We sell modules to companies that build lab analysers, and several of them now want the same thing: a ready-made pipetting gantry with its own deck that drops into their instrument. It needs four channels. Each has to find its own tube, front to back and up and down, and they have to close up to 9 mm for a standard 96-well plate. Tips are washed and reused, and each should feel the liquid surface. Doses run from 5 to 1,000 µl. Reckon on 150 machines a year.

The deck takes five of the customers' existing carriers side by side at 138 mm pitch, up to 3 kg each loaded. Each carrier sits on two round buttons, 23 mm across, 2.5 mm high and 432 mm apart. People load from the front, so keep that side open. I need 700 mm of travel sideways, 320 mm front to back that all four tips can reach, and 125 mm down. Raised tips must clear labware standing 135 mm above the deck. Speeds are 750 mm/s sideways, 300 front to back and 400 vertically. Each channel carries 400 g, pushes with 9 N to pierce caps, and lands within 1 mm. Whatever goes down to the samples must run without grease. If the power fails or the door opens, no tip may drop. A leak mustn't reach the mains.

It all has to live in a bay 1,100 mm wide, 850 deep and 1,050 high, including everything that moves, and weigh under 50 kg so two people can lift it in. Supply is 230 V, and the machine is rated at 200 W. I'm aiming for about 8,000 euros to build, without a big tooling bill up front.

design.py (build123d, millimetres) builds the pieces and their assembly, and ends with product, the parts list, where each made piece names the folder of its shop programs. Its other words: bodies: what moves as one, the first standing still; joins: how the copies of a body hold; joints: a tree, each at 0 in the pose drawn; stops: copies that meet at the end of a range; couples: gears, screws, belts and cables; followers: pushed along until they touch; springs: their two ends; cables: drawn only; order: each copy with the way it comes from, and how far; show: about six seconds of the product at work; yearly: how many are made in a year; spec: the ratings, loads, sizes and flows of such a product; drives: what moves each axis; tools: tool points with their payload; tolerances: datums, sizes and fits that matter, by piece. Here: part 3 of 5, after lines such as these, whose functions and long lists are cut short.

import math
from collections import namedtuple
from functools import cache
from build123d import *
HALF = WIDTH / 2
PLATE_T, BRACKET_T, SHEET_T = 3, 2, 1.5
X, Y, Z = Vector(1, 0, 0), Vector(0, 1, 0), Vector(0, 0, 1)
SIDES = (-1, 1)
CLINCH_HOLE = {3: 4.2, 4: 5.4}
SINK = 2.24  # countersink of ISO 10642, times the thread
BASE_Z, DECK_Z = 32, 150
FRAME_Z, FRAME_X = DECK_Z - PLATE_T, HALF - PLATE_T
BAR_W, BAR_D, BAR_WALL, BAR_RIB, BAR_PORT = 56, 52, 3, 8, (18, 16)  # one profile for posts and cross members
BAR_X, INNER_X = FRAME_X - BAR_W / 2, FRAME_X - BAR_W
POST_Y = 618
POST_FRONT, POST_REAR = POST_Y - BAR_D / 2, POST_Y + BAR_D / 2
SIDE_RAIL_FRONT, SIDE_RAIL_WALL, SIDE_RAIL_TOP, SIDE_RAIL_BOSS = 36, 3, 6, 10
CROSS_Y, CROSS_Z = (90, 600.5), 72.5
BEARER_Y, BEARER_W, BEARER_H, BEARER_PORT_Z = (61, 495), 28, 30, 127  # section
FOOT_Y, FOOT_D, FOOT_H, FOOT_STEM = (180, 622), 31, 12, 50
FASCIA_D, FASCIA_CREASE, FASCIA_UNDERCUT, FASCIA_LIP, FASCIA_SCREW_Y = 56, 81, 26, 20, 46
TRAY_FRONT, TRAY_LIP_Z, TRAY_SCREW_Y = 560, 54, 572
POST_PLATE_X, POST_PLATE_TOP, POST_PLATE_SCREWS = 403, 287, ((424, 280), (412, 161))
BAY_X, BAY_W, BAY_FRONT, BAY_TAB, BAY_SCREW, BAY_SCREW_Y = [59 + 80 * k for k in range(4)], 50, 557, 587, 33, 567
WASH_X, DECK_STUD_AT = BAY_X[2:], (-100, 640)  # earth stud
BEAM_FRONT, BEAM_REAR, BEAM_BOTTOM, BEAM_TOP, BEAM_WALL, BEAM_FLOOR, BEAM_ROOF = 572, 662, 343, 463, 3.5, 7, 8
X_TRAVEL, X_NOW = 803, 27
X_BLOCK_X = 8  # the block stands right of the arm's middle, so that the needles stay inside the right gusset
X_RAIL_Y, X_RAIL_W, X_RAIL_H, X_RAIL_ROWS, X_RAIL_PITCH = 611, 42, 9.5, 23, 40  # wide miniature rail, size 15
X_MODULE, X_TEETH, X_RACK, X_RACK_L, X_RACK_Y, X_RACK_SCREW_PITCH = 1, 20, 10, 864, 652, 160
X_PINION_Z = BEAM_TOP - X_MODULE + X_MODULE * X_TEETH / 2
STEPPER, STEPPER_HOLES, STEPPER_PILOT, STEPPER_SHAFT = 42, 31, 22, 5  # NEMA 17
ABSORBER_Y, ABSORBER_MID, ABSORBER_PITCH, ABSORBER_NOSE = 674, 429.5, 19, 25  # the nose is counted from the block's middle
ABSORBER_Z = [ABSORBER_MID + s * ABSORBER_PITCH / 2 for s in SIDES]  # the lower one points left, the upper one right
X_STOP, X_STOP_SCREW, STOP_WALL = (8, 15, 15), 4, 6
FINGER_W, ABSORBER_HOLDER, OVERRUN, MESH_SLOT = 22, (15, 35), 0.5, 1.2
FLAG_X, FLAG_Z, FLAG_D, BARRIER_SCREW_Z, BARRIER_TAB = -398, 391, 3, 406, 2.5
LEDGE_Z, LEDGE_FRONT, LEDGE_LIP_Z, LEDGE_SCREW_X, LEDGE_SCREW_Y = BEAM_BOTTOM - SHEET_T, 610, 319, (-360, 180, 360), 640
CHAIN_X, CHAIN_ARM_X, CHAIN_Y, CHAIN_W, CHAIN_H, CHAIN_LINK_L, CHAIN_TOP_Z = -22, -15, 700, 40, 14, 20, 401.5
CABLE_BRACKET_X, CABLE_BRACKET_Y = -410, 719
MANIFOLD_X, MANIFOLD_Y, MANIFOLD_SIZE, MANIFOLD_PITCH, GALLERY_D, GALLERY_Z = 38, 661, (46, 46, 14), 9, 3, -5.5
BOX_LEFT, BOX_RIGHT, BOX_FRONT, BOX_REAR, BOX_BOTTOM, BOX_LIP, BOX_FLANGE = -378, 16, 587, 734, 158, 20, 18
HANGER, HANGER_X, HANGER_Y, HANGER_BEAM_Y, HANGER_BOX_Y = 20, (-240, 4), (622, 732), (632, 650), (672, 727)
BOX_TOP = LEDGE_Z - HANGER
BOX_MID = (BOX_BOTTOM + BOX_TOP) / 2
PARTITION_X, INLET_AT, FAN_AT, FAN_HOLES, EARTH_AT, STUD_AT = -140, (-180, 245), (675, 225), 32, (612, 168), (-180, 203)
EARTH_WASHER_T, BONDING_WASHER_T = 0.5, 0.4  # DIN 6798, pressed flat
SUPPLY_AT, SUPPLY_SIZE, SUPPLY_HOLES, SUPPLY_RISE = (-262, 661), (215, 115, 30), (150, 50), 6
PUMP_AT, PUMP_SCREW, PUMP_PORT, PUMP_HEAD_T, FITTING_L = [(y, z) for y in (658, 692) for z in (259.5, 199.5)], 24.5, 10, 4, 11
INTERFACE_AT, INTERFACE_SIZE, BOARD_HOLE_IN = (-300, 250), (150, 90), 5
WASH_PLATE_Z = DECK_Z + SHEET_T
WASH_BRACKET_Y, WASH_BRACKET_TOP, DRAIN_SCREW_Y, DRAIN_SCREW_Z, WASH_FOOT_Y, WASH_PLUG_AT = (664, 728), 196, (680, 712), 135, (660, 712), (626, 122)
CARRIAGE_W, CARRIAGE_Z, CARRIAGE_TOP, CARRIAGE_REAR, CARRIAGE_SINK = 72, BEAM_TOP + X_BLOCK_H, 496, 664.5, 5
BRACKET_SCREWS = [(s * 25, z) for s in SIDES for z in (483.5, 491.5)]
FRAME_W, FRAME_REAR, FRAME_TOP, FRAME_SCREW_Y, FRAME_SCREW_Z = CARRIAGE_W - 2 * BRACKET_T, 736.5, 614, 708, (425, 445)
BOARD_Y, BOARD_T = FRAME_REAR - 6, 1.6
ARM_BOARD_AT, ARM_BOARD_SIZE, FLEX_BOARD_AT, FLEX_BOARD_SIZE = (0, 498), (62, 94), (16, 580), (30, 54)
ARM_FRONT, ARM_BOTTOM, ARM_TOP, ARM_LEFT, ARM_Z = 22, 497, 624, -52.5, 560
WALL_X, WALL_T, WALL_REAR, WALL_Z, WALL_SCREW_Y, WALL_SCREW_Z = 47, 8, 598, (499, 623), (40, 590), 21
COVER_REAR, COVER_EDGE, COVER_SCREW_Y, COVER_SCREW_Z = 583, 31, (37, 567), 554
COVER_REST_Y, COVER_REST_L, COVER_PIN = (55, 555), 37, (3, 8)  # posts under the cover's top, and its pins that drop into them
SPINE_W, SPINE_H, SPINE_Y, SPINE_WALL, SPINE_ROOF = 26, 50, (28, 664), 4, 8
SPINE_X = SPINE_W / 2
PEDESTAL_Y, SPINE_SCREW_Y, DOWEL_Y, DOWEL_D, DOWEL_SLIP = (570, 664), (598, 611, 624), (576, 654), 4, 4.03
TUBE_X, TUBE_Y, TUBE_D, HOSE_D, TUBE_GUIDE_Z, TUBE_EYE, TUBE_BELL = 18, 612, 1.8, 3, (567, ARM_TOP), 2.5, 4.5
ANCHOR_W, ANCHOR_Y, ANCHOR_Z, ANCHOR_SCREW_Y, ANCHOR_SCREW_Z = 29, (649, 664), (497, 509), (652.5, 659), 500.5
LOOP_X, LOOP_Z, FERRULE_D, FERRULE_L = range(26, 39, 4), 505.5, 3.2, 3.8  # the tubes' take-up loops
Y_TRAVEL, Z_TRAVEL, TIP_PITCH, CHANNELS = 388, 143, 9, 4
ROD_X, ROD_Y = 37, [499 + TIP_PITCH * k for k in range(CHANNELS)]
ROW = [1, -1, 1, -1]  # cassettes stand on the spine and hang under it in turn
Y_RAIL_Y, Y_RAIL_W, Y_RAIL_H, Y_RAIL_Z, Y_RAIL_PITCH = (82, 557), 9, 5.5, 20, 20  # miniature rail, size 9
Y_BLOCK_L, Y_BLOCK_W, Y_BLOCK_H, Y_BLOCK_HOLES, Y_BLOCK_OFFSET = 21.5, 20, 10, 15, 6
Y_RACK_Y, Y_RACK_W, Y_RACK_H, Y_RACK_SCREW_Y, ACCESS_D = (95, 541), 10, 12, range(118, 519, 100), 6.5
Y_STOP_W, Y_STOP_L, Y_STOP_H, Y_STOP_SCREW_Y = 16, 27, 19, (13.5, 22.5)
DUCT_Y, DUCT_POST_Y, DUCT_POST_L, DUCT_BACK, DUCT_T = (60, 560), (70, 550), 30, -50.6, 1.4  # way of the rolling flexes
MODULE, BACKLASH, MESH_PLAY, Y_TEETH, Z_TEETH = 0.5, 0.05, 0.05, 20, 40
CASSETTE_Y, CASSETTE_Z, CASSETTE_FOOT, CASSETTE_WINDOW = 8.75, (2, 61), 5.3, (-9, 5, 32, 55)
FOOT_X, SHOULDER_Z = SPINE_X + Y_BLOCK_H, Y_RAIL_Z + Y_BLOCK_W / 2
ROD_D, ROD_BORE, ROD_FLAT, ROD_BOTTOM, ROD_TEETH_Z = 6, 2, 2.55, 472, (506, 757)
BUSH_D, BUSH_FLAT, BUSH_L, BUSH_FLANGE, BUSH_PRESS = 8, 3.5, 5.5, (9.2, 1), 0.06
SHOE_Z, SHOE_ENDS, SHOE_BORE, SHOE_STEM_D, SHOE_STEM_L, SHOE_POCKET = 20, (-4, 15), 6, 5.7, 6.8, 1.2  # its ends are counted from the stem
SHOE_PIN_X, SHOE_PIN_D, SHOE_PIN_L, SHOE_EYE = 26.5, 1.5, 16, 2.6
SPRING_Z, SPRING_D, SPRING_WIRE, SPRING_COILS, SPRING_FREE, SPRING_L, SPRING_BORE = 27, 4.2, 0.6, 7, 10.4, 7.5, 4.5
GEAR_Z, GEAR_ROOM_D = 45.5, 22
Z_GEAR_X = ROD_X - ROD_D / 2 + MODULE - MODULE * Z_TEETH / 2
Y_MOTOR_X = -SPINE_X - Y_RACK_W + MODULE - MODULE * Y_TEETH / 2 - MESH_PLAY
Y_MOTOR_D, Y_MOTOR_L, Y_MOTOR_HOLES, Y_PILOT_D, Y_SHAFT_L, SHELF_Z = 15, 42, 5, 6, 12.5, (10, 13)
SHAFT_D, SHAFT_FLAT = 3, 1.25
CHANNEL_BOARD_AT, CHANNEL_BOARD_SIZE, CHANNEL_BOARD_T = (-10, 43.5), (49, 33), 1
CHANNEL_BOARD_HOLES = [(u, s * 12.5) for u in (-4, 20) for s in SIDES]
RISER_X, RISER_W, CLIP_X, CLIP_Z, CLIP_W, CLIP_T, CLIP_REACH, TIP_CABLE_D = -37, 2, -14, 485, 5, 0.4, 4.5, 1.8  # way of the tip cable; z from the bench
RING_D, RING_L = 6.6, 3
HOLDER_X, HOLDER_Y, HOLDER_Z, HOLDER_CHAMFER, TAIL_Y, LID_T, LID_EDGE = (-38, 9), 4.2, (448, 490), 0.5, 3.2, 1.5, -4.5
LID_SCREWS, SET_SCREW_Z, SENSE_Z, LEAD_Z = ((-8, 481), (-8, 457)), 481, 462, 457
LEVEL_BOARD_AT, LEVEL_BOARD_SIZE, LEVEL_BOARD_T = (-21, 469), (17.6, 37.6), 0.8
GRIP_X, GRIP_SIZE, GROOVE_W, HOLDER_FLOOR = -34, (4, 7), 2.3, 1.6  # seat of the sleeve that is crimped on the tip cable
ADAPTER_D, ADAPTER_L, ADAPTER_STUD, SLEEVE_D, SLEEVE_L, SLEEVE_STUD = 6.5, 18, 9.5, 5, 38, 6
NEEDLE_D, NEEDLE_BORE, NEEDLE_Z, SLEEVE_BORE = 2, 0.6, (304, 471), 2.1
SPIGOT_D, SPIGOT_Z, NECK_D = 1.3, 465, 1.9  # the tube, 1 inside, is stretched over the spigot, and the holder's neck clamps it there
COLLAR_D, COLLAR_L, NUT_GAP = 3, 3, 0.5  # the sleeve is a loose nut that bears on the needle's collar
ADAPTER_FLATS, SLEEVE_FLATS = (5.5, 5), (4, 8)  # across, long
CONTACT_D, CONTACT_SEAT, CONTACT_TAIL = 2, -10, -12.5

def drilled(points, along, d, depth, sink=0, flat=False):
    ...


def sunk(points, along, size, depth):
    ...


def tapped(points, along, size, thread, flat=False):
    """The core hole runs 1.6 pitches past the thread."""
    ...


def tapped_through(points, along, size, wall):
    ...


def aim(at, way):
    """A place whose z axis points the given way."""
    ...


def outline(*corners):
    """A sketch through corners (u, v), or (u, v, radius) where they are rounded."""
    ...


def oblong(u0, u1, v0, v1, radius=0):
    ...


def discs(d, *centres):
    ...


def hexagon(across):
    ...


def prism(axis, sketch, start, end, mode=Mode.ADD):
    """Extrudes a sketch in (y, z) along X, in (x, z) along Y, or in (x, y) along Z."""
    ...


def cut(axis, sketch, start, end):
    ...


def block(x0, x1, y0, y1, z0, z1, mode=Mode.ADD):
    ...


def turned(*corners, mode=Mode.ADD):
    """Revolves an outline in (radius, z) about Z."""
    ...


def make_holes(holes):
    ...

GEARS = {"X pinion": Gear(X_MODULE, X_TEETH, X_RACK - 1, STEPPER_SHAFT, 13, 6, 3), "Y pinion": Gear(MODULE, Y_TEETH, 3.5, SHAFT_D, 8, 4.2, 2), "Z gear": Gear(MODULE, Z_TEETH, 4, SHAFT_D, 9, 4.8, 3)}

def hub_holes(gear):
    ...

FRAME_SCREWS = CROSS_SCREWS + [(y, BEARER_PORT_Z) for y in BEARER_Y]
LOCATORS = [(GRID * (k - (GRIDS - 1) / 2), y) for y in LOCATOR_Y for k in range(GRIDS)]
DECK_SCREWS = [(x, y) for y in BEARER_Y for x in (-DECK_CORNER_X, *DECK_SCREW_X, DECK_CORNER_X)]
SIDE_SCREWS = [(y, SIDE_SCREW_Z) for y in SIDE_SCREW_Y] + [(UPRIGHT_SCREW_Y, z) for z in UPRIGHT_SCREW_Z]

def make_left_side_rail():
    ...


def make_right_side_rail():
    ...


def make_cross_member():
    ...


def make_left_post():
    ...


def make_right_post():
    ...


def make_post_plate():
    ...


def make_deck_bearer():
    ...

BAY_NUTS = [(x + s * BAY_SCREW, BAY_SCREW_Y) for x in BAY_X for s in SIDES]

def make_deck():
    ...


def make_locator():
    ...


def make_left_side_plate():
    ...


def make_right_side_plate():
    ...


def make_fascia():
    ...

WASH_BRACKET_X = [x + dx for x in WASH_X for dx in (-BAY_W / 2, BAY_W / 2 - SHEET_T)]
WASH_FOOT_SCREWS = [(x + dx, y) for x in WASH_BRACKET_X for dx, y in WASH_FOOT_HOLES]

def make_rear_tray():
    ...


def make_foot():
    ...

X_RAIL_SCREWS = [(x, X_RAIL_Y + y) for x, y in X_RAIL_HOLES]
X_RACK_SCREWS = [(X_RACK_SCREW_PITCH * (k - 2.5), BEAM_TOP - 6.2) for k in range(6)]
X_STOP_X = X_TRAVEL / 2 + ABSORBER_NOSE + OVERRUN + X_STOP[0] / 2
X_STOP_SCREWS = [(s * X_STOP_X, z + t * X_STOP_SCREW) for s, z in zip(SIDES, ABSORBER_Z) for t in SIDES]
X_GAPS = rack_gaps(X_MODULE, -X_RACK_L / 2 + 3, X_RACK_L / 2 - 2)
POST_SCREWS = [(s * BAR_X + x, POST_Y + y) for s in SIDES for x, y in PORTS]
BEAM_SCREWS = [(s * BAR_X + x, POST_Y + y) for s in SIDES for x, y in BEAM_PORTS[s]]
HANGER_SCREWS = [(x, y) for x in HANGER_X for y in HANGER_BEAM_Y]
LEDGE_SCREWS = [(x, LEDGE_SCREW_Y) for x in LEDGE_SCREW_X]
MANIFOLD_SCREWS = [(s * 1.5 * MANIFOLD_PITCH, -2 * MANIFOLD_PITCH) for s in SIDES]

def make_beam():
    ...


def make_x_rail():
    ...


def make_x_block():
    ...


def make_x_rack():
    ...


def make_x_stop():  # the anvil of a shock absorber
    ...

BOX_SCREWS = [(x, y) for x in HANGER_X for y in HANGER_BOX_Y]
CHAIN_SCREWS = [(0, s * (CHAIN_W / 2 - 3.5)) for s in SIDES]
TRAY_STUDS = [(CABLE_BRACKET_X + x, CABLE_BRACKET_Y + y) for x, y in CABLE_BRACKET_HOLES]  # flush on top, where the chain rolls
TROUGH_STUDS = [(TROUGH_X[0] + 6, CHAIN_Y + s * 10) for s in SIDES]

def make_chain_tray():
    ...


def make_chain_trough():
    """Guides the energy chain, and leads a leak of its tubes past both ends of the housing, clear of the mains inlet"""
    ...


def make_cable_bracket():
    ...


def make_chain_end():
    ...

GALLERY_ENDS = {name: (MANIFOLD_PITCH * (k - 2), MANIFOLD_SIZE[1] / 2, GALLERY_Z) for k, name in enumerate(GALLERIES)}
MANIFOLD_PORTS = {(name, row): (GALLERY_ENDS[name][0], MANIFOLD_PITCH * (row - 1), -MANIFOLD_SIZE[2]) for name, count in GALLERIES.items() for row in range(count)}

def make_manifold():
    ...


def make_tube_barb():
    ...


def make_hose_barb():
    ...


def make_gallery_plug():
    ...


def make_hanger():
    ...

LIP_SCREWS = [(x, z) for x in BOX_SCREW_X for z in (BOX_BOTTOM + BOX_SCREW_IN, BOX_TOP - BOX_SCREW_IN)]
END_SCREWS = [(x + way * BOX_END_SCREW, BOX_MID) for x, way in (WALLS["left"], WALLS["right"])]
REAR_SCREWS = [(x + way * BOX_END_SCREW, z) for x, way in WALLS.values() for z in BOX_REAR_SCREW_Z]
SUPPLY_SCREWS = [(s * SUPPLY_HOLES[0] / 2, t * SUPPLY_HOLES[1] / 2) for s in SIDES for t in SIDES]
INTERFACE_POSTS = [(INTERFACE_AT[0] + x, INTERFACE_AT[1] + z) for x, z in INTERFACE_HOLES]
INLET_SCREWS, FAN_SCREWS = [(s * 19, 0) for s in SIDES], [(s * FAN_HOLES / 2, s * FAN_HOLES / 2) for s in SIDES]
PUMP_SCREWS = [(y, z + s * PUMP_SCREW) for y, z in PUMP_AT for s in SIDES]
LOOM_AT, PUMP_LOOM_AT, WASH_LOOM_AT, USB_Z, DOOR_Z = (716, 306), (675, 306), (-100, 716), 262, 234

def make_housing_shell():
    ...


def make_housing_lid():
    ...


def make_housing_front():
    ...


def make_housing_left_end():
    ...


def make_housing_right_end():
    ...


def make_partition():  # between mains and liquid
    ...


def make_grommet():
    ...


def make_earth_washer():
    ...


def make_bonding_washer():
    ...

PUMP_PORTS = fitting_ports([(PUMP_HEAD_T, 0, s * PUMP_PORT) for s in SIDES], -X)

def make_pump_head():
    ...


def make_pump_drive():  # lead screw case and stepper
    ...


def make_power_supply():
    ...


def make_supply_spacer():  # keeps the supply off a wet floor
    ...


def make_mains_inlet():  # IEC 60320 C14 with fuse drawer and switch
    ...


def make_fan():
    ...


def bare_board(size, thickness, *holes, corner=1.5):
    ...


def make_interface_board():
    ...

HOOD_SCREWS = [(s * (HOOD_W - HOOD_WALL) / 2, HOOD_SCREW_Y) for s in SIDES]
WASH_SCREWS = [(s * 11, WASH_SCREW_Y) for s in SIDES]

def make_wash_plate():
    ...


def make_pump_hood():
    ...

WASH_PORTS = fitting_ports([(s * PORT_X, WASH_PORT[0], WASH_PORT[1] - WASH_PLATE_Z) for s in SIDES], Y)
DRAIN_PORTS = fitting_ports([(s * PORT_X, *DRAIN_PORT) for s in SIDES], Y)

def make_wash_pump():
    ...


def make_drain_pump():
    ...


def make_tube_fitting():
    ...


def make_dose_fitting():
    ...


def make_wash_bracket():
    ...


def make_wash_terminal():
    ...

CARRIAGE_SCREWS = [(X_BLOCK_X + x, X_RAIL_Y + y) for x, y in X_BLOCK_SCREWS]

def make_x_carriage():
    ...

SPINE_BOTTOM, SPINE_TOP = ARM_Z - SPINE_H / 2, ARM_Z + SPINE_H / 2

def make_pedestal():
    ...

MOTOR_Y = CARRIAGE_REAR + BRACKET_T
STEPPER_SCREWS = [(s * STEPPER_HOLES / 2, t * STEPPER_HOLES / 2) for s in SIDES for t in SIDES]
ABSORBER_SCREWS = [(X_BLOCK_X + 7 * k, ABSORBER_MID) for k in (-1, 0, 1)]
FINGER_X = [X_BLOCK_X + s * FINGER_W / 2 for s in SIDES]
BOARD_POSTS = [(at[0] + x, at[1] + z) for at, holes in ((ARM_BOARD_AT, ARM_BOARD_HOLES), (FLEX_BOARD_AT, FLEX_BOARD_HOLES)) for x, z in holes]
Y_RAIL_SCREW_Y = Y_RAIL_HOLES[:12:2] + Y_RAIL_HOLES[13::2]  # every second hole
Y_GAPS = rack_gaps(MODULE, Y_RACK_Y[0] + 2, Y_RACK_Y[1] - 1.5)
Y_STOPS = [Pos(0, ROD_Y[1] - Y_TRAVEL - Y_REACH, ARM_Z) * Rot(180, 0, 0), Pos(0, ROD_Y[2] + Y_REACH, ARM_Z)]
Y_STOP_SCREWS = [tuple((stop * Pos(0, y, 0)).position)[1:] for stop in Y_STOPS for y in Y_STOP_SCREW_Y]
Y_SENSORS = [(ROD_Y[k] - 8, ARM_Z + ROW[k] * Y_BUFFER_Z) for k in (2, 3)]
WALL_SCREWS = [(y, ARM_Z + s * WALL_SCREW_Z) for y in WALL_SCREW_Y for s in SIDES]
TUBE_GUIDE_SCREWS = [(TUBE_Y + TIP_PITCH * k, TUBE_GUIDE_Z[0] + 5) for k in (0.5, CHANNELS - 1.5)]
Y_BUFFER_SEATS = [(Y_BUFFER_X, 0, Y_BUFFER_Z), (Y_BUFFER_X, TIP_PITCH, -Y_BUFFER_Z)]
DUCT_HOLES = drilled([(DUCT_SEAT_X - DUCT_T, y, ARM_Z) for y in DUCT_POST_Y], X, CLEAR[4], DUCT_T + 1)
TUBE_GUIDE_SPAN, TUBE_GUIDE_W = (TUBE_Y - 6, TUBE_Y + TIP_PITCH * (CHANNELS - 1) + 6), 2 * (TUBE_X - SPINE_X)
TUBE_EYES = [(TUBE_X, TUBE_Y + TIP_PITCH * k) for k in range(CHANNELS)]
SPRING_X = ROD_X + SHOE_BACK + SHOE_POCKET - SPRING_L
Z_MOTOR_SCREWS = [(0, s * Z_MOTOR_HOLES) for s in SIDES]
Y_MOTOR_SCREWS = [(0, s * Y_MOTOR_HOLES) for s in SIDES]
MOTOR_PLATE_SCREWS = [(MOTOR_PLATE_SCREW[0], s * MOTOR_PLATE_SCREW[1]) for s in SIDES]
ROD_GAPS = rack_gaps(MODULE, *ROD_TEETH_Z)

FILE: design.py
def crimp_ring(bore, d, length):
    with BuildPart() as part:
        turned((bore / 2, 0), (d / 2, 0), (d / 2, length), (bore / 2, length))
    return part.part


def make_stop_ring():
    return crimp_ring(ROD_D, RING_D, RING_L)


def make_ferrule():
    return crimp_ring(TUBE_D, FERRULE_D, FERRULE_L)


def make_needle_collar():
    return crimp_ring(NEEDLE_D, COLLAR_D, COLLAR_L)


LID_Y = LID_T - TAIL_Y
LEAD_Y = (LID_Y + TAIL_Y - HOLDER_FLOOR) / 2
HOLDER_FACE_HOLES = tapped_through([(x, LID_Y, z) for x, z in LID_SCREWS], Y, 2, TAIL_Y - LID_Y)
HOLDER_TOP_HOLES = drilled([(0, 0, HOLDER_Z[1])], -Z, ROD_D, HOLDER_Z[1] - ROD_BOTTOM, sink=ROD_D + 0.6, flat=True)
HOLDER_HOLES = [*drilled([(0, 0, HOLDER_Z[0])], Z, NECK_D, ROD_BOTTOM - HOLDER_Z[0] + 1), *drilled([(0, 0, HOLDER_Z[0])], Z, 2.5, SPIGOT_Z - HOLDER_Z[0] - 0.5),
                *tapped([(0, 0, HOLDER_Z[0])], Z, 4, ADAPTER_STUD + 1.2), *tapped([(HOLDER_X[1], 0, SET_SCREW_Z)], -X, 3, 7.5),
                *drilled([(HOLDER_X[1], 0, SENSE_Z)], -X, CONTACT_D, HOLDER_X[1] - CONTACT_SEAT), *drilled([(HOLDER_X[1], 0, SENSE_Z)], -X, 1.6, 22.3)]


def make_tip_holder():
    """Insulates the needle from the rod, and houses the level sensor in a thin tail that passes its neighbours. Acetal stands for PEEK"""
    (x, z), (w, h), c = LEVEL_BOARD_AT, LEVEL_BOARD_SIZE, HOLDER_CHAMFER
    with BuildPart() as part:
        prism(Y, oblong(*HOLDER_X, *HOLDER_Z, 1), -HOLDER_Y, HOLDER_Y)
        for s, face in zip(SIDES, (LID_Y, TAIL_Y)):
            block(HOLDER_X[0], LID_EDGE, s * HOLDER_Y, face, *HOLDER_Z, Mode.SUBTRACT)
            for end, way in zip(HOLDER_Z, (1, -1)):
                cut(X, outline((s * (HOLDER_Y - c), end), (s * HOLDER_Y, end + way * c), (s * HOLDER_Y, end)), *HOLDER_X)
        cut(Y, oblong(x - w / 2 - 0.2, x + w / 2 + 0.2, z - h / 2 - 0.2, z + h / 2 + 0.2, 1.6), LID_Y, LID_Y + LEVEL_BOARD_T + 0.1)
        cut(Y, oblong(x - w / 2 + 0.8, x + w / 2 - 0.8, z - h / 2 + 0.8, z + h / 2 - 0.8, 1.6), LID_Y, TAIL_Y - HOLDER_FLOOR)
        for room in (oblong(HOLDER_X[0], x, LEAD_Z - GROOVE_W / 2, LEAD_Z + GROOVE_W / 2), Pos(GRIP_X, LEAD_Z) * oblong(*[s * size / 2 for size in GRIP_SIZE for s in SIDES], 1.6)):
            cut(Y, room, LID_Y, TAIL_Y - HOLDER_FLOOR)  # the lid shuts the cable and its sleeve in
        make_holes(HOLDER_FACE_HOLES + HOLDER_TOP_HOLES + HOLDER_HOLES)
    return part.part


LID_HOLES = sunk([(x, -TAIL_Y, z) for x, z in LID_SCREWS], Y, 2, LID_T + 0.5)


def make_holder_lid():
    with BuildPart() as part:
        prism(Y, oblong(HOLDER_X[0], LID_EDGE - 0.2, *HOLDER_Z, 1), -TAIL_Y, LID_Y)
        make_holes(LID_HOLES)
    return part.part


LEVEL_PLUG, SENSE_PAD = (-24.5, LEAD_Z), (-15, SENSE_Z + 4)


def make_level_board():
    return bare_board(LEVEL_BOARD_SIZE, LEVEL_BOARD_T)


def make_sense_contact():
    """The needle pushes its plunger half in, and its barrel against the step of the hole; a barb keeps it there while the needle is out."""
    nose, r, barb = -NEEDLE_D / 2, CONTACT_D / 2 - 0.02, CONTACT_D / 2 + 0.045
    with BuildPart() as part:
        turned((0, nose), (0.6, nose, 0.5), (0.6, -2.5), (r, -2.5), (r, -4), (barb, -4), (barb, -5.5), (r, -6), (r, CONTACT_SEAT), (0.4, CONTACT_SEAT - 0.36), (0.4, CONTACT_TAIL), (0, CONTACT_TAIL))
    return part.part


def stud_line(length):
    """An M4 stud above z = 0, with a lead-in and a relief."""
    return [(1.55, length), (2, length - 0.45), (2, 1.4), (1.55, 1.4), (1.55, 0)]


ADAPTER_LINE = [(0, ADAPTER_STUD), *stud_line(ADAPTER_STUD), (ADAPTER_D / 2, 0), (ADAPTER_D / 2, 0.5 - ADAPTER_L), (ADAPTER_D / 2 - 0.5, -ADAPTER_L), (0, -ADAPTER_L)]
ADAPTER_HOLES = drilled([(0, 0, ADAPTER_STUD)], -Z, 2.2, ADAPTER_STUD + ADAPTER_L - SLEEVE_STUD - 2) + tapped([(0, 0, -ADAPTER_L)], Z, 4, SLEEVE_STUD + 1.3)
SLEEVE_LINE = [(SLEEVE_BORE / 2, SLEEVE_STUD), *stud_line(SLEEVE_STUD), (SLEEVE_D / 2, 0), (SLEEVE_D / 2, 0.5 - SLEEVE_L / 2), (SLEEVE_D / 2 - 0.3, 0.5 - SLEEVE_L / 2), (SLEEVE_D / 2 - 0.3, -0.5 - SLEEVE_L / 2),
               (SLEEVE_D / 2, -0.5 - SLEEVE_L / 2), (SLEEVE_D / 2, 3 - SLEEVE_L), (1.6, -SLEEVE_L), (SLEEVE_BORE / 2, -SLEEVE_L)]
NEEDLE_POINT = [(0.52, NEEDLE_Z[0]), (NEEDLE_D / 2, NEEDLE_Z[0] + 5)]
NEEDLE_SPIGOT = [(NEEDLE_D / 2, SPIGOT_Z - 1), (SPIGOT_D / 2, SPIGOT_Z), (SPIGOT_D / 2, NEEDLE_Z[1] - 1), (0.52, NEEDLE_Z[1])]


def spanner_flats(across, length, end):
    for s in SIDES:
        block(-across, across, s * across / 2, s * across, end, end + length, Mode.SUBTRACT)


def make_tip_adapter():
    with BuildPart() as part:
        turned(*ADAPTER_LINE)
        spanner_flats(*ADAPTER_FLATS, -ADAPTER_L)
        make_holes(ADAPTER_HOLES)
    return part.part


def make_needle_sleeve():
    with BuildPart() as part:
        turned(*SLEEVE_LINE)
        spanner_flats(*SLEEVE_FLATS, -SLEEVE_L)
    return part.part


def make_needle():
    with BuildPart() as part:
        turned((NEEDLE_BORE / 2, NEEDLE_Z[0]), *NEEDLE_POINT, *NEEDLE_SPIGOT, (NEEDLE_BORE / 2, NEEDLE_Z[1]))
    return part.part


# ---------------------------------------------------------------- standard parts, by their catalogue names

CAP_HEAD = {2: (3.8, 1.5), 3: (5.5, 2.5), 4: (7, 3), 5: (8.5, 4), 6: (10, 5)}  # across, key
BUTTON_KEY = {2: 1.3, 3: 2, 4: 2.5, 5: 3}
NUT = {"ISO4032 M3": (5.5, 2.4), "ISO4032 M4": (7, 3.2), "ISO4032 M6": (10, 5.2), "ISO4035 M8": (13, 4), "ISO4035 M10x1": (16, 5)}
CLINCH_BODY = {3: (6.3, 1.5), 4: (7.9, 2)}


@cache
def standard(name):
    kind, size = name.split()
    d, length = (float(v) for v in (size.lstrip("M") + "x0").split("x")[:2])
    r = d / 2
    shank = [(0, -length), (0.76 * r, -length), (r, 0.12 * d - length)]
    with BuildPart() as part:
        if kind == "ISO4762":
            head, key = CAP_HEAD[d]
            turned(*shank, (r, 0), (head / 2, 0), (head / 2, 0.9 * d), (0.45 * head, d), (0, d))
            cut(Z, hexagon(key), 0.45 * d, d)
        elif kind == "ISO7380":
            turned(*shank, (r, 0), (0.95 * d, 0), (0.95 * d, 0.08 * d), (0.86 * d, 0.22 * d), (0.65 * d, 0.42 * d), (0.42 * d, 0.55 * d), (0, 0.55 * d))
            cut(Z, hexagon(BUTTON_KEY[d]), 0.22 * d, d)
        elif kind == "ISO7045":
            turned(*shank, (r, 0), (d, 0), (d, 0.36 * d), (0.6 * d, 0.8 * d), (0, 0.8 * d))
            for slot in (oblong(-r, r, -0.1 * d, 0.1 * d), oblong(-0.1 * d, 0.1 * d, -r, r)):
                cut(Z, slot, 0.33 * d, d)
        elif kind == "ISO10642":
            turned(*shank, (r, r - SINK * r), (SINK * r, 0), (0, 0))
            cut(Z, hexagon(BUTTON_KEY[d]), -0.44 * d, 0)
        elif kind == "ISO4026":
            turned(*shank, (r, 0), (0, 0))
            cut(Z, hexagon(r), -0.52 * d, 0)
        elif kind == "ISO2338":
            turned((0, 0), (0.8 * r, 0), (r, 0.1 * d), (r, length - 0.1 * d), (0.8 * r, length), (0, length))
        elif kind == "CLINCH":
            body, height = CLINCH_BODY[d]
            turned((r, -0.9), (CLINCH_HOLE[d] / 2, -0.9), (CLINCH_HOLE[d] / 2, 0), (body / 2, 0), (body / 2, height), (r, height))
        elif kind == "STANDOFF":
            turned((r, 0), (CLINCH_HOLE[d] / 2, 0), (CLINCH_HOLE[d] / 2, length), (r, length))
        elif kind == "STUD":
            turned((0, 0), (r, 0), (r, length - 0.12 * d), (0.76 * r, length), (0, length))
        else:
            across, height = NUT[name]
            prism(Z, hexagon(across), 0, height)
            cut(Z, discs(d), 0, height)
    return part.part


# ---------------------------------------------------------------- where every copy stands

ARM = Pos(X_NOW, 0, 0)
CASSETTES = [ARM * Pos(0, y, ARM_Z) * Rot(0 if row > 0 else 180, 0, 0) for y, row in zip(ROD_Y, ROW)]
RODS = [ARM * Pos(ROD_X, y, 0) for y in ROD_Y]
OUTWARD = [-1, -1, 1, 1]  # the way along y in which a cassette has no neighbour in its row
FREE_SIDE = [row * out for row, out in zip(ROW, OUTWARD)]  # the same in its own coordinates
BLOCK_Y = [y + out * Y_BLOCK_OFFSET for y, out in zip(ROD_Y, OUTWARD)]
FLANGES_Z = [sorted(ARM_Z + row * (z + s * BUSH_FLANGE[1]) for z, s in zip(CASSETTE_Z, SIDES)) for row in ROW]
HERE = [Location()]


def facing(at, way, x_dir=X):
    return Location(Plane(tuple(at), x_dir=tuple(x_dir), z_dir=tuple(way)))


def each(frames, places):
    return [frame * place for frame in frames for place in places]


def heads(points, way):
    return [aim(p, way) for p in points]


def rolled(gaps, at, radius):
    """Degrees by which a pinion at that place along a rack is turned, for a tooth to stand in the nearest gap."""
    return math.degrees(min((g - at for g in gaps), key=abs) / radius)


def on_free_side(x, z):
    return [cassette * facing((x, s * CASSETTE_Y, z), Y * s) for cassette, s in zip(CASSETTES, FREE_SIDE)]


def on_shafts(shafts, reach):
    """A gear with its hub toward the motor, and its far face so far along the shaft."""
    return each(shafts, [Pos(0, 0, reach) * Rot(180, 0, 0)])


def set_screws(gears, name, flat, length):
    return each(gears, [aim((flat + length, 0, hub_holes(GEARS[name])[0].at[2]), X)])

X_SHAFT = ARM * facing((0, MOTOR_Y, X_PINION_Z), -Y, -Z) * Rot(0, 0, rolled(X_GAPS, X_NOW, X_MODULE * X_TEETH / 2))
Y_MOTORS = each(CASSETTES, [facing((Y_MOTOR_X, 0, SHELF_Z[1]), -Z)])
Y_SHAFTS = [motor * Rot(0, 0, 180 - row * rolled(Y_GAPS, y, MODULE * Y_TEETH / 2)) for motor, y, row in zip(Y_MOTORS, ROD_Y, ROW)]
MOTOR_PLATES, FLEX_CARRIERS = on_free_side(Z_GEAR_X, GEAR_Z), each(on_free_side(*CHANNEL_BOARD_AT), [Pos(0, 0, BRACKET_T)])
STAYS = [ARM * Pos(0, y + out * (CASSETTE_Y + BRACKET_T / 2), 0) for y, out in zip(ROD_Y, OUTWARD)]
CLIPS = [stay * facing((CLIP_X, out * BRACKET_T / 2, CLIP_Z + CLIP_REACH), Y * out, X * -out) for stay, out in zip(STAYS, OUTWARD)]
Z_MOTORS, CHANNEL_BOARDS = each(MOTOR_PLATES, [Pos(0, 0, BRACKET_T) * Rot(180, 0, 0)]), each(FLEX_CARRIERS, [Pos(0, 0, SHEET_T)])
Z_SHAFTS = [motor * Rot(0, 0, out * rolled(ROD_GAPS, ARM_Z + row * GEAR_Z, MODULE * Z_TEETH / 2)) for motor, out, row in zip(Z_MOTORS, OUTWARD, ROW)]
X_PINIONS = on_shafts([X_SHAFT], MOTOR_Y - X_RACK_Y + GEARS["X pinion"].length / 2)
Y_PINIONS, Z_GEARS = on_shafts(Y_SHAFTS, Y_SHAFT_L), on_shafts(Z_SHAFTS, BRACKET_T + CASSETTE_Y + GEARS["Z gear"].length / 2)
MANIFOLD, PUMPS = Pos(MANIFOLD_X, MANIFOLD_Y, LEDGE_Z), [Pos(BOX_RIGHT, y, z) for y, z in PUMP_AT]
SUPPLY_FEET = [(SUPPLY_AT[0] + x, SUPPLY_AT[1] + y) for x, y in SUPPLY_SCREWS]
SUPPLY_Z, SLEEVE_Z = BOX_BOTTOM + SHEET_T + SUPPLY_RISE, HOLDER_Z[0] - ADAPTER_L - NUT_GAP
WASHES = [Pos(x, 0, 0) for x in WASH_X]
WASH_PLATES = [Pos(x, 0, DECK_Z) for x in WASH_X]
WASH_PUMPS = [Pos(x, 0, WASH_PLATE_Z) for x in WASH_X]
FEET = [(s * BAR_X, y) for y in FOOT_Y for s in SIDES] + [(0, CROSS_Y[0])]
CHAIN_ENDS = [Pos(CHAIN_X, CHAIN_Y, BEAM_BOTTOM + SHEET_T), ARM * Pos(CHAIN_ARM_X, CHAIN_Y, CHAIN_TOP_Z)]
ABSORBERS = [ARM * aim((X_BLOCK_X + s * ABSORBER_NOSE, ABSORBER_Y, z), X * s) for s, z in zip(SIDES, ABSORBER_Z)]
TERMINALS = [Pos(x, *WASH_PLUG_AT) for x in WASH_BRACKET_X[::2]]
Y_SENSOR_PLACES = [ARM * facing((SPINE_X, y, z), X, Z) for y, z in Y_SENSORS]
BOX_LIP_Y, BOX_FLANGE_Y = BOX_FRONT + 2 * SHEET_T, BOX_REAR - 2 * SHEET_T
# The seats of both earth studs are masked from the paint; toothed washers bond the other panels to the shell.
EARTH_SEATS = [aim((STUD_AT[0], BOX_REAR - SHEET_T, STUD_AT[1]), -Y), aim((*DECK_STUD_AT, FRAME_Z), -Z)]
FRONT_BONDS, REAR_BONDS = heads([(x, BOX_FRONT, z) for x, z in END_SCREWS], -Y), heads([(x, BOX_REAR + SHEET_T * (z > BOX_MID), z) for x, z in REAR_SCREWS], Y)
END_BOND, ON_WASHER = aim((BOX_RIGHT - SHEET_T - CLINCH_BODY[3][1], *EARTH_AT), -X), [Pos(0, 0, BONDING_WASHER_T)]

PLACES = {
    # base
    "Left side rail": [Pos(-BAR_X, 0, 0)], "Right side rail": [Pos(BAR_X, 0, 0)],
    "Cross member": [Pos(0, y, CROSS_Z) for y in CROSS_Y], "Deck bearer": [Pos(0, y, 0) for y in BEARER_Y],
    "Frame screw": [aim((s * (INNER_X + SIDE_RAIL_WALL), y, z), X * s) for s in SIDES for y, z in FRAME_SCREWS],
    "Left post": [Pos(-BAR_X, POST_Y, 0)], "Right post": [Pos(BAR_X, POST_Y, 0)],
    "Post screw": heads([(x, y, FRAME_Z - SIDE_RAIL_TOP) for x, y in POST_SCREWS], -Z),
    "Fascia": HERE, "Rear tray": HERE,
    "Base screw": heads([(s * BAR_X, y, BASE_Z - SHEET_T) for y in (FASCIA_SCREW_Y, TRAY_SCREW_Y) for s in SIDES], -Z),
    "Foot": [Pos(x, y, 0) for x, y in FEET],
    "Foot nut": heads([(x, y, z) for (x, y), z in zip(FEET, [BASE_Z] * 2 + [BASE_Z - SHEET_T] * 2 + [CROSS_Z - BAR_D / 2])], -Z),
    "Deck": [Pos(0, 0, FRAME_Z)], "Deck screw": heads([(x, y, DECK_Z) for x, y in DECK_SCREWS], Z), "Bay nut": heads([(x, y, FRAME_Z) for x, y in BAY_NUTS], -Z),
    "Locator": [Pos(x, y, DECK_Z) for x, y in LOCATORS], "Locator nut": heads([(x, y, FRAME_Z) for x, y in LOCATORS], -Z),
    "Post plate": [Pos(0, POST_FRONT - SHEET_T / 2, 0) * Rot(0, 0, turn) for turn in (180, 0)],
    "Post plate screw": heads([(s * x, POST_FRONT - SHEET_T, z) for s in SIDES for x, z in POST_PLATE_SCREWS], -Y),
    "Left side plate": [Pos(-FRAME_X, 0, 0)], "Right side plate": [Pos(FRAME_X, 0, 0)],
    "Side screw": [aim((s * HALF, y, z), X * s) for s in SIDES for y, z in SIDE_SCREWS],
    # beam
    "Beam": HERE, "Beam screw": heads([(x, y, BEAM_BOTTOM + BEAM_FLOOR) for x, y in BEAM_SCREWS], Z),
    "X rail": [Pos(0, X_RAIL_Y, BEAM_TOP)], "X rail screw": heads([(x, y, BEAM_TOP + X_RAIL_H - 4.5) for x, y in X_RAIL_SCREWS], Z),
    "X rack": [Pos(0, X_RACK_Y, BEAM_TOP)], "X rack screw": heads([(x, BEAM_REAR, z) for x, z in X_RACK_SCREWS], Y),
    "X stop": [Pos(s * X_STOP_X, BEAM_REAR, z) for s, z in zip(SIDES, ABSORBER_Z)], "X stop screw": heads([(x, BEAM_REAR + X_STOP[1], z) for x, z in X_STOP_SCREWS], Y),
    "Home flag": [aim((FLAG_X, BEAM_REAR - BEAM_WALL, FLAG_Z), Y)],
    "Chain tray": HERE, "Chain trough": HERE, "Tray screw": heads([(x, y, LEDGE_Z) for x, y in LEDGE_SCREWS], -Z),
    "Chain end": CHAIN_ENDS, "Chain screw": [end * aim((x, y, -sheets * SHEET_T), -Z) for end, sheets in zip(CHAIN_ENDS, (2, 1)) for x, y in CHAIN_SCREWS],
    "Manifold": [MANIFOLD], "Cable bracket": [Pos(CABLE_BRACKET_X, CABLE_BRACKET_Y, LEDGE_Z)],
    "Manifold screw": each([MANIFOLD], heads([(x, y, -MANIFOLD_SIZE[2]) for x, y in MANIFOLD_SCREWS], -Z)), "Tube barb": each([MANIFOLD], heads(MANIFOLD_PORTS.values(), -Z)),
    "Hose barb": each([MANIFOLD], heads(list(GALLERY_ENDS.values())[:3], Y)), "Gallery plug": each([MANIFOLD], heads(list(GALLERY_ENDS.values())[3:], Y)),
    "Tray stud": heads([(x, y, BEAM_BOTTOM) for x, y in TRAY_STUDS] + [(x, y, BEAM_BOTTOM + SHEET_T) for x, y in TROUGH_STUDS], -Z),
    "Tray nut": heads([(x, y, LEDGE_Z - SHEET_T) for x, y in TRAY_STUDS] + [(x, y, LEDGE_Z) for x, y in TROUGH_STUDS], -Z),
    "Hanger": [Pos(x, 0, BOX_TOP) for x in HANGER_X], "Hanger screw": heads([(x, y, BOX_TOP + 7) for x, y in HANGER_SCREWS], -Z),
    # rear housing
    "Housing shell": HERE, "Housing lid": HERE, "Housing front": HERE, "Housing left end": HERE, "Housing right end": HERE, "Partition": HERE,
    "Housing screw": heads([(x, y, BEAM_BOTTOM) for x, y in BOX_SCREWS], Z), "Housing nut": heads([(x, y, BOX_TOP - SHEET_T) for x, y in BOX_SCREWS], -Z),
    "Shell nut": heads([(x, BOX_LIP_Y, z) for x, z in LIP_SCREWS], Y) + heads([(INLET_AT[0] + x, BOX_REAR - SHEET_T, INLET_AT[1] + z) for x, z in INLET_SCREWS], -Y),
    "Flange nut": heads([(x, BOX_FLANGE_Y, z) for x, z in REAR_SCREWS], -Y) + heads([(x, BOX_LIP_Y, z) for x, z in END_SCREWS], Y),
    "Pump nut": heads([(BOX_RIGHT - SHEET_T, y, z) for y, z in PUMP_SCREWS + [EARTH_AT]], -X),
    "Front screw": heads([(x, BOX_FRONT, z) for x, z in LIP_SCREWS], -Y) + each(FRONT_BONDS, ON_WASHER), "Rear screw": each(REAR_BONDS, ON_WASHER),
    "Earth screw": [aim((BOX_RIGHT, *EARTH_AT), X)], "Bonding washer": [END_BOND, *FRONT_BONDS, *REAR_BONDS], "Bonding nut": each([END_BOND], ON_WASHER),
    "Earth stud": [seat * Pos(0, 0, -t) for seat, t in zip(EARTH_SEATS, (SHEET_T, PLATE_T))], "Earth washer": EARTH_SEATS, "Earth nut": each(EARTH_SEATS, [Pos(0, 0, EARTH_WASHER_T)]),
    "Grommet": [aim((BOX_RIGHT - SHEET_T, *LOOM_AT), X), aim((PARTITION_X, *LOOM_AT), X), aim((PARTITION_X, *PUMP_LOOM_AT), X), Pos(*WASH_LOOM_AT, BOX_BOTTOM)],
    "Pump head": PUMPS, "Pump drive": PUMPS, "Pump screw": heads([(BOX_RIGHT + PUMP_HEAD_T, y, z) for y, z in PUMP_SCREWS], X),
    "Feed fitting": each(PUMPS, [aim(PUMP_PORTS[0].at, X)]), "Dose fitting": each(PUMPS, [aim(PUMP_PORTS[1].at, X)]),
    "Power supply": [Pos(*SUPPLY_AT, SUPPLY_Z)], "Supply spacer": [Pos(x, y, SUPPLY_Z - SUPPLY_RISE) for x, y in SUPPLY_FEET], "Supply screw": heads([(x, y, BOX_BOTTOM) for x, y in SUPPLY_FEET], -Z),
    "Mains inlet": [Pos(INLET_AT[0], BOX_REAR, INLET_AT[1])], "Inlet screw": heads([(INLET_AT[0] + x, BOX_REAR + 2, INLET_AT[1] + z) for x, z in INLET_SCREWS], Y),
    "Fan": [Pos(BOX_LEFT + SHEET_T, *FAN_AT)], "Fan screw": heads([(BOX_LEFT, FAN_AT[0] + y, FAN_AT[1] + z) for y, z in FAN_SCREWS], -X),
    "Interface standoff": heads([(x, BOX_REAR, z) for x, z in INTERFACE_POSTS], -Y), "Interface board": [facing((INTERFACE_AT[0], BOX_REAR - 8, INTERFACE_AT[1]), -Y)],
    "Interface screw": heads([(x, BOX_REAR - 8 - BOARD_T, z) for x, z in INTERFACE_POSTS], -Y),
    # wash modules
    "Wash plate": WASH_PLATES, "Pump hood": WASH_PUMPS, "Wash pump": WASH_PUMPS, "Drain pump": WASHES,
    "Wash plate screw": each(WASH_PUMPS, heads([(s * BAY_SCREW, BAY_SCREW_Y, 0) for s in SIDES], Z)),
    "Wash pump screw": each(WASH_PLATES, heads([(x, y, 0) for x, y in WASH_SCREWS + HOOD_SCREWS], -Z)),
    "Tube fitting": each(WASH_PUMPS, heads([h.at for h in WASH_PORTS], -Y)) + each(WASHES, heads([h.at for h in DRAIN_PORTS], -Y)),
    "Wash bracket": [Pos(x, 0, 0) for x in WASH_BRACKET_X], "Wash bracket screw": heads([(x, y, BASE_Z - SHEET_T) for x, y in WASH_FOOT_SCREWS], -Z),
    "Drain pump screw": each(WASHES, [aim((s * BAY_W / 2, y, DRAIN_SCREW_Z), X * s) for s in SIDES for y in DRAIN_SCREW_Y]),
    "Wash terminal": TERMINALS, "Terminal screw": each(TERMINALS, [aim((-4, 0, 0), -X)]),
    "Wash bracket nut": heads([(x, y, BASE_Z + SHEET_T) for x, y in WASH_FOOT_SCREWS], Z), "Terminal nut": each(TERMINALS, [aim((SHEET_T, 0, 0), X)]),
    # carriage
    "X block": [ARM * Pos(X_BLOCK_X, X_RAIL_Y, BEAM_TOP)], "X carriage": [ARM], "Pedestal": [ARM], "Motor bracket": [ARM], "Board frame": [ARM],
    "Carriage screw": each([ARM], heads([(x, y, CARRIAGE_TOP - CARRIAGE_SINK) for x, y in CARRIAGE_SCREWS], Z)),
    "Tube anchor": [ARM], "Anchor screw": each([ARM], heads([(SPINE_X + ANCHOR_W, y, ANCHOR_SCREW_Z) for y in ANCHOR_SCREW_Y], X)),
    "Anchor ferrule": each([ARM], heads([(x, ANCHOR_Y[1], LOOP_Z) for x in LOOP_X], Y)),
    "Dowel": each([ARM], [Pos(0, y, z - 6) for z in (CARRIAGE_TOP, SPINE_BOTTOM - 1) for y in DOWEL_Y]),
    "Motor bracket screw, thread lock": each([ARM], heads([(x, MOTOR_Y, z) for x, z in BRACKET_SCREWS], Y)),
    "X motor": [ARM * facing((0, MOTOR_Y, X_PINION_Z), -Y)], "X motor shaft": [X_SHAFT], "X pinion": X_PINIONS,
    "X pinion screw, thread lock": set_screws(X_PINIONS, "X pinion", STEPPER_SHAFT / 2 - 0.5, 4),
    "X motor screw, thread lock": each([ARM], heads([(x, CARRIAGE_REAR, X_PINION_Z + z) for x, z in STEPPER_SCREWS], -Y)),
    "X light barrier": [ARM * Pos(X_BLOCK_X, MOTOR_Y, BARRIER_SCREW_Z)], "Barrier screw": [ARM * aim((X_BLOCK_X, MOTOR_Y + BARRIER_TAB, BARRIER_SCREW_Z), Y)],
    "Barrier nut": [ARM * aim((X_BLOCK_X, CARRIAGE_REAR, BARRIER_SCREW_Z), -Y)],
    "Absorber holder": [ARM], "Absorber holder screw": each([ARM], heads([(x, CARRIAGE_REAR, z) for x, z in ABSORBER_SCREWS], -Y)),
    "Shock absorber": ABSORBERS, "Absorber rod": ABSORBERS, "Absorber nut": [ARM * facing((x, ABSORBER_Y, z), X * -s, Z) for s, x, z in zip(SIDES, FINGER_X[::-1], ABSORBER_Z)],
    "Board frame nut": each([ARM], [aim((s * (FRAME_W / 2 - SHEET_T), FRAME_SCREW_Y, z), X * -s) for s in SIDES for z in FRAME_SCREW_Z]),
    "Board frame screw": each([ARM], [aim((s * CARRIAGE_W / 2, FRAME_SCREW_Y, z), X * s) for s in SIDES for z in FRAME_SCREW_Z]),
    "Board standoff": each([ARM], heads([(x, FRAME_REAR, z) for x, z in BOARD_POSTS], -Y)), "Board screw": each([ARM], heads([(x, BOARD_Y - BOARD_T, z) for x, z in BOARD_POSTS], -Y)),
    "Arm board": [ARM * facing((ARM_BOARD_AT[0], BOARD_Y, ARM_BOARD_AT[1]), -Y)], "Flex board": [ARM * facing((FLEX_BOARD_AT[0], BOARD_Y, FLEX_BOARD_AT[1]), -Y)],
    # arm
    "Spine": [ARM], "Spine screw": each([ARM], heads([(0, y, SPINE_TOP) for y in SPINE_SCREW_Y], Z)),
    "Y rail": [ARM * Pos(SPINE_X, 0, ARM_Z + row * Y_RAIL_Z) for row in ROW[:2]],
    "Y rail screw, thread lock": each([ARM], heads([(SPINE_X + Y_RAIL_H - 3.3, y, ARM_Z + row * Y_RAIL_Z) for row in ROW[:2] for y in Y_RAIL_SCREW_Y], X)),
    "Y rack": [ARM * Pos(-SPINE_X, 0, ARM_Z)], "Y rack screw": each([ARM], heads([(SPINE_WALL - SPINE_X, y, ARM_Z) for y in Y_RACK_SCREW_Y], X)),
    "Y stop": each([ARM], Y_STOPS), "Y stop screw": each([ARM], heads([(SPINE_X + Y_STOP_W, y, z) for y, z in Y_STOP_SCREWS], X)),
    "Y buffer": [ARM * stop * aim(seat, -Y) for stop, way in zip(Y_STOPS, SIDES) for seat in Y_BUFFER_SEATS[::way]],
    "Sensor grommet": [ARM * aim((SPINE_X, Y_RACK_SCREW_Y[-1], ARM_Z), X)], "Y home sensor": Y_SENSOR_PLACES, "Y sensor screw": each(Y_SENSOR_PLACES, [Pos(0, 0, 1.5)]),
    "Wall spacer": [ARM * Pos(SPINE_X, y, ARM_Z) for y in WALL_SCREW_Y], "Arm wall": [ARM * Pos(WALL_X, 0, 0)],
    "Wall screw": each([ARM], heads([(-SPINE_X, y, z) for y, z in WALL_SCREWS], -X)),
    "End cap": [ARM], "Tube guard": [ARM], "Arm cover": [ARM], "Tube guide": [ARM],
    "Tube guide screw": each([ARM], heads([(SPINE_X + TUBE_GUIDE_W, y, z) for y, z in TUBE_GUIDE_SCREWS], X)),
    "Guide ferrule": each([ARM], [Pos(x, y, TUBE_GUIDE_Z[1] - (TUBE_BELL - FERRULE_D) / 2) for x, y in TUBE_EYES]),
    "Cover post": each([ARM], heads([(-SPINE_X, y, COVER_SCREW_Z) for y in COVER_SCREW_Y], -X)), "Cover screw": each([ARM], heads([(ARM_LEFT, y, COVER_SCREW_Z) for y in COVER_SCREW_Y], -X)),
    "Cover rest": each([ARM], heads([(0, y, SPINE_TOP) for y in COVER_REST_Y], Z)), "Cover pin": each([ARM], heads([(0, y, ARM_TOP) for y in COVER_REST_Y], -Z)),
    "Duct post": each([ARM], heads([(-SPINE_X, y, ARM_Z) for y in DUCT_POST_Y], -X)), "Flex duct": [ARM], "Duct screw": each([ARM], heads([h.at for h in DUCT_HOLES], -X)),
    # cassettes
    "Y block": [ARM * Pos(SPINE_X, y, ARM_Z + row * Y_RAIL_Z) for y, row in zip(BLOCK_Y, ROW)], "Cassette": CASSETTES,
    "Cassette screw, thread lock": each([ARM], heads([(FOOT_X + CASSETTE_FOOT, y, ARM_Z + row * Y_RAIL_Z + s * Y_BLOCK_HOLES / 2) for y, row in zip(BLOCK_Y, ROW) for s in SIDES], X)),
    "Guide bush": each(CASSETTES, [Pos(ROD_X, 0, CASSETTE_Z[0]), Pos(ROD_X, 0, CASSETTE_Z[1]) * Rot(180, 0, 0)]),
    "Guide shoe": each(CASSETTES, [Pos(ROD_X, 0, SHOE_Z)]), "Shoe spring": each(CASSETTES, [aim((SPRING_X, 0, SPRING_Z), X)]),
    "Shoe pin": each(CASSETTES, [aim((SHOE_PIN_X, 0, SHOE_Z), Y)]),
    "Y motor": Y_MOTORS, "Y motor shaft": Y_SHAFTS,
    "Y motor screw, thread lock": each(CASSETTES, heads([(Y_MOTOR_X, y, SHELF_Z[0]) for _, y in Y_MOTOR_SCREWS], -Z)),
    "Y pinion": Y_PINIONS, "Y pinion screw, thread lock": set_screws(Y_PINIONS, "Y pinion", SHAFT_FLAT, 2.5),
    "Z motor plate": MOTOR_PLATES, "Motor plate screw, thread lock": each(MOTOR_PLATES, [Pos(u, v, BRACKET_T) for u, v in MOTOR_PLATE_SCREWS]),
    "Z motor": Z_MOTORS, "Z motor shaft": Z_SHAFTS, "Z motor screw, thread lock": each(Z_MOTORS, [Pos(u, v, BRACKET_T) for u, v in Z_MOTOR_SCREWS]),
    "Z gear": Z_GEARS, "Z gear screw, thread lock": set_screws(Z_GEARS, "Z gear", SHAFT_FLAT, 3),
    "Flex carrier": FLEX_CARRIERS, "Channel board": CHANNEL_BOARDS, "Channel screw": each(CHANNEL_BOARDS, [Pos(u, v, CHANNEL_BOARD_T) for u, v in CHANNEL_BOARD_HOLES]),
    "Cable clip": CLIPS, "Clip screw": each(CLIPS, [Pos(0, 0, 2 * CLIP_T)]), "Upper cable stay": STAYS[::2], "Lower cable stay": STAYS[1::2],
    # rods and tips
    "Z rod": RODS, "Stop ring": [rod * Pos(0, 0, z) for rod, (low, high) in zip(RODS, FLANGES_Z) for z in (low - OVERRUN - RING_L, high + Z_TRAVEL + OVERRUN)],
    "Rod ferrule": each(RODS, [Pos(0, 0, ROD_BOTTOM)]), "Cable ferrule": each(RODS, [aim((GRIP_X - FERRULE_L / 2, LEAD_Y, LEAD_Z), X)]),
    "Tip holder": RODS, "Holder lid": RODS, "Needle": RODS, "Sense contact": each(RODS, [aim((0, 0, SENSE_Z), X)]),
    "Level board": each(RODS, [facing((LEVEL_BOARD_AT[0], LID_Y + 0.05, LEVEL_BOARD_AT[1]), Y)]),
    "Lid screw": each(RODS, heads([h.at for h in LID_HOLES], -Y)), "Holder screw": each(RODS, [aim((ROD_FLAT + 6, 0, SET_SCREW_Z), X)]),
    "Tip adapter": each(RODS, [Pos(0, 0, HOLDER_Z[0])]), "Needle sleeve": each(RODS, [Pos(0, 0, SLEEVE_Z)]), "Needle collar": each(RODS, [Pos(0, 0, SLEEVE_Z + SLEEVE_STUD)]),
}

STANDARD = {
    "ISO4762 M6x16": ("Frame screw",), "ISO4762 M6x20": ("Post screw", "Beam screw"), "ISO4762 M5x20": ("Hanger screw",), "ISO4762 M5x100": ("Spine screw",),
    "ISO4762 M4x12": ("X rail screw",), "ISO4762 M4x16": ("Carriage screw",), "ISO4762 M4x65": ("Wall screw",), "ISO4762 M3x20": ("Y stop screw", "Manifold screw"),
    "ISO4762 M3x35": ("Anchor screw",), "ISO7380 M3x16": ("Tube guide screw",),
    "ISO4762 M3x8": ("Y rail screw, thread lock", "Y rack screw", "Pump screw", "Motor bracket screw, thread lock"),
    "ISO7380 M5x10": ("Tray screw",), "ISO7380 M4x25": ("Housing screw",), "ISO7380 M4x20": ("X stop screw",), "ISO7380 M4x12": ("Supply screw",),
    "ISO7380 M4x8": ("Base screw", "Cover screw", "Duct screw", "Wash plate screw"),
    "ISO7380 M3x10": ("Earth screw",), "ISO7380 M3x8": ("Chain screw", "Terminal screw", "Wash pump screw", "Drain pump screw", "Fan screw", "Inlet screw", "Rear screw", "Absorber holder screw", "Cassette screw, thread lock"),
    "ISO7380 M3x6": ("Post plate screw", "Front screw", "Interface screw", "Wash bracket screw", "X motor screw, thread lock", "Barrier screw", "Board frame screw", "Board screw"),
    "ISO7045 M2x5": ("Z motor screw, thread lock", "Y sensor screw"), "ISO7045 M2x6": ("Y motor screw, thread lock", "Motor plate screw, thread lock"),
    "ISO7045 M2x8": ("Channel screw",), "ISO7045 M2x3": ("Clip screw",),
    "ISO10642 M4x10": ("Deck screw",), "ISO10642 M3x8": ("Side screw",), "ISO10642 M3x12": ("X rack screw",), "ISO10642 M2x6": ("Lid screw",),
    "ISO4026 M2x2.5": ("Y pinion screw, thread lock",), "ISO4026 M3x3": ("Z gear screw, thread lock",), "ISO4026 M3x4": ("X pinion screw, thread lock",), "ISO4026 M3x6": ("Holder screw",),
    "ISO2338 4x12": ("Dowel",), "ISO2338 3x12": ("Home flag",),
    "ISO4032 M6": ("Locator nut",), "ISO4035 M8": ("Foot nut",), "ISO4035 M10x1": ("Absorber nut",), "CLINCH M3": ("Shell nut", "Flange nut", "Pump nut", "Board frame nut", "Wash bracket nut", "Terminal nut", "Barrier nut"),
    "CLINCH M4": ("Housing nut", "Bay nut"), "STUD M3x8": ("Tray stud",), "ISO4032 M3": ("Tray nut", "Bonding nut"),
    "STANDOFF M3x6": ("Board standoff",), "STANDOFF M3x8": ("Interface standoff",), "STUD M4x10": ("Earth stud",), "ISO4032 M4": ("Earth nut",),
}
CATALOGUE = {name: size for size, names in STANDARD.items() for name in names}


def placed(name, piece=None):
    """Every copy of a piece at its place; with no shape given, it is a standard part."""
    piece = standard(CATALOGUE[name]) if piece is None else piece
    return [place * piece for place in PLACES[name]]


if __name__ == "__main__":
    assembly = Compound(children=[
        *placed("Left side rail", make_left_side_rail()),  # Left side rail
        *placed("Right side rail", make_right_side_rail()),  # Right side rail
        *placed("Cross member", make_cross_member()),  # Cross member
        *placed("Deck bearer", make_deck_bearer()),  # Deck bearer
        *placed("Frame screw"),  # Frame screw
        *placed("Left post", make_left_post()),  # Left post
        *placed("Right post", make_right_post()),  # Right post
        *placed("Post screw"),  # Post screw
        *placed("Fascia", make_fascia()),  # Fascia
        *placed("Rear tray", make_rear_tray()),  # Rear tray
        *placed("Base screw"),  # Base screw
        *placed("Foot", make_foot()),  # Foot
        *placed("Foot nut"),  # Foot nut
        *placed("Deck", make_deck()),  # Deck
        *placed("Deck screw"),  # Deck screw
        *placed("Bay nut"),  # Bay nut
        *placed("Locator", make_locator()),  # Locator
        *placed("Locator nut"),  # Locator nut
        *placed("Post plate", make_post_plate()),  # Post plate
        *placed("Post plate screw"),  # Post plate screw
        *placed("Left side plate", make_left_side_plate()),  # Left side plate
        *placed("Right side plate", make_right_side_plate()),  # Right side plate
        *placed("Side screw"),  # Side screw
        *placed("Beam", make_beam()),  # Beam
        *placed("Beam screw"),  # Beam screw
        *placed("X rail", make_x_rail()),  # X rail
        *placed("X rail screw"),  # X rail screw

        *placed("X rack", make_x_rack()),  # X rack
        *placed("X rack screw"),  # X rack screw
        *placed("X stop", make_x_stop()),  # X stop
        *placed("X stop screw"),  # X stop screw
        *placed("Home flag"),  # Home flag
        *placed("Chain tray", make_chain_tray()),  # Chain tray
        *placed("Chain trough", make_chain_trough()),  # Chain trough
        *placed("Tray screw"),  # Tray screw
        *placed("Chain end", make_chain_end()),  # Chain end
        *placed("Chain screw"),  # Chain screw
        *placed("Manifold", make_manifold()),  # Manifold
        *placed("Cable bracket", make_cable_bracket()),  # Cable bracket
        *placed("Manifold screw"),  # Manifold screw
        *placed("Tube barb", make_tube_barb()),  # Tube barb
        *placed("Hose barb", make_hose_barb()),  # Hose barb
        *placed("Gallery plug", make_gallery_plug()),  # Gallery plug
        *placed("Tray stud"),  # Tray stud
        *placed("Tray nut"),  # Tray nut
        *placed("Hanger", make_hanger()),  # Hanger
        *placed("Hanger screw"),  # Hanger screw
        *placed("Housing shell", make_housing_shell()),  # Housing shell
        *placed("Housing lid", make_housing_lid()),  # Housing lid
        *placed("Housing front", make_housing_front()),  # Housing front
        *placed("Housing left end", make_housing_left_end()),  # Housing left end
        *placed("Housing right end", make_housing_right_end()),  # Housing right end
        *placed("Partition", make_partition()),  # Partition
        *placed("Housing screw"),  # Housing screw
        *placed("Housing nut"),  # Housing nut
        *placed("Shell nut"),  # Shell nut
        *placed("Flange nut"),  # Flange nut
        *placed("Pump nut"),  # Pump nut
        *placed("Front screw"),  # Front screw
        *placed("Rear screw"),  # Rear screw
        *placed("Earth screw"),  # Earth screw
        *placed("Bonding washer", make_bonding_washer()),  # Bonding washer
        *placed("Bonding nut"),  # Bonding nut
        *placed("Earth stud"),  # Earth stud
        *placed("Earth washer", make_earth_washer()),  # Earth washer
        *placed("Earth nut"),  # Earth nut
        *placed("Grommet", make_grommet()),  # Grommet
        *placed("Pump head", make_pump_head()),  # Pump head
        *placed("Pump drive", make_pump_drive()),  # Pump drive
        *placed("Pump screw"),  # Pump screw
        *placed("Feed fitting", make_tube_fitting()),  # Feed fitting
        *placed("Dose fitting", make_dose_fitting()),  # Dose fitting
        *placed("Power supply", make_power_supply()),  # Power supply
        *placed("Supply spacer", make_supply_spacer()),  # Supply spacer
        *placed("Supply screw"),  # Supply screw
        *placed("Mains inlet", make_mains_inlet()),  # Mains inlet
        *placed("Inlet screw"),  # Inlet screw
        *placed("Fan", make_fan()),  # Fan
        *placed("Fan screw"),  # Fan screw
        *placed("Interface standoff"),  # Interface standoff
        *placed("Interface board", make_interface_board()),  # Interface board
        *placed("Interface screw"),  # Interface screw
        *placed("Wash plate", make_wash_plate()),  # Wash plate
        *placed("Pump hood", make_pump_hood()),  # Pump hood
        *placed("Wash pump", make_wash_pump()),  # Wash pump
        *placed("Drain pump", make_drain_pump()),  # Drain pump
        *placed("Wash plate screw"),  # Wash plate screw
        *placed("Wash pump screw"),  # Wash pump screw
        *placed("Tube fitting", make_tube_fitting()),  # Tube fitting
        *placed("Wash bracket", make_wash_bracket()),  # Wash bracket
        *placed("Wash bracket screw"),  # Wash bracket screw
        *placed("Drain pump screw"),  # Drain pump screw
        *placed("Wash terminal", make_wash_terminal()),  # Wash terminal
        *placed("Terminal screw"),  # Terminal screw
        *placed("Wash bracket nut"),  # Wash bracket nut
        *placed("Terminal nut"),  # Terminal nut
        *placed("X block", make_x_block()),  # X block
        *placed("X carriage", make_x_carriage()),  # X carriage
        *placed("Pedestal", make_pedestal()),  # Pedestal
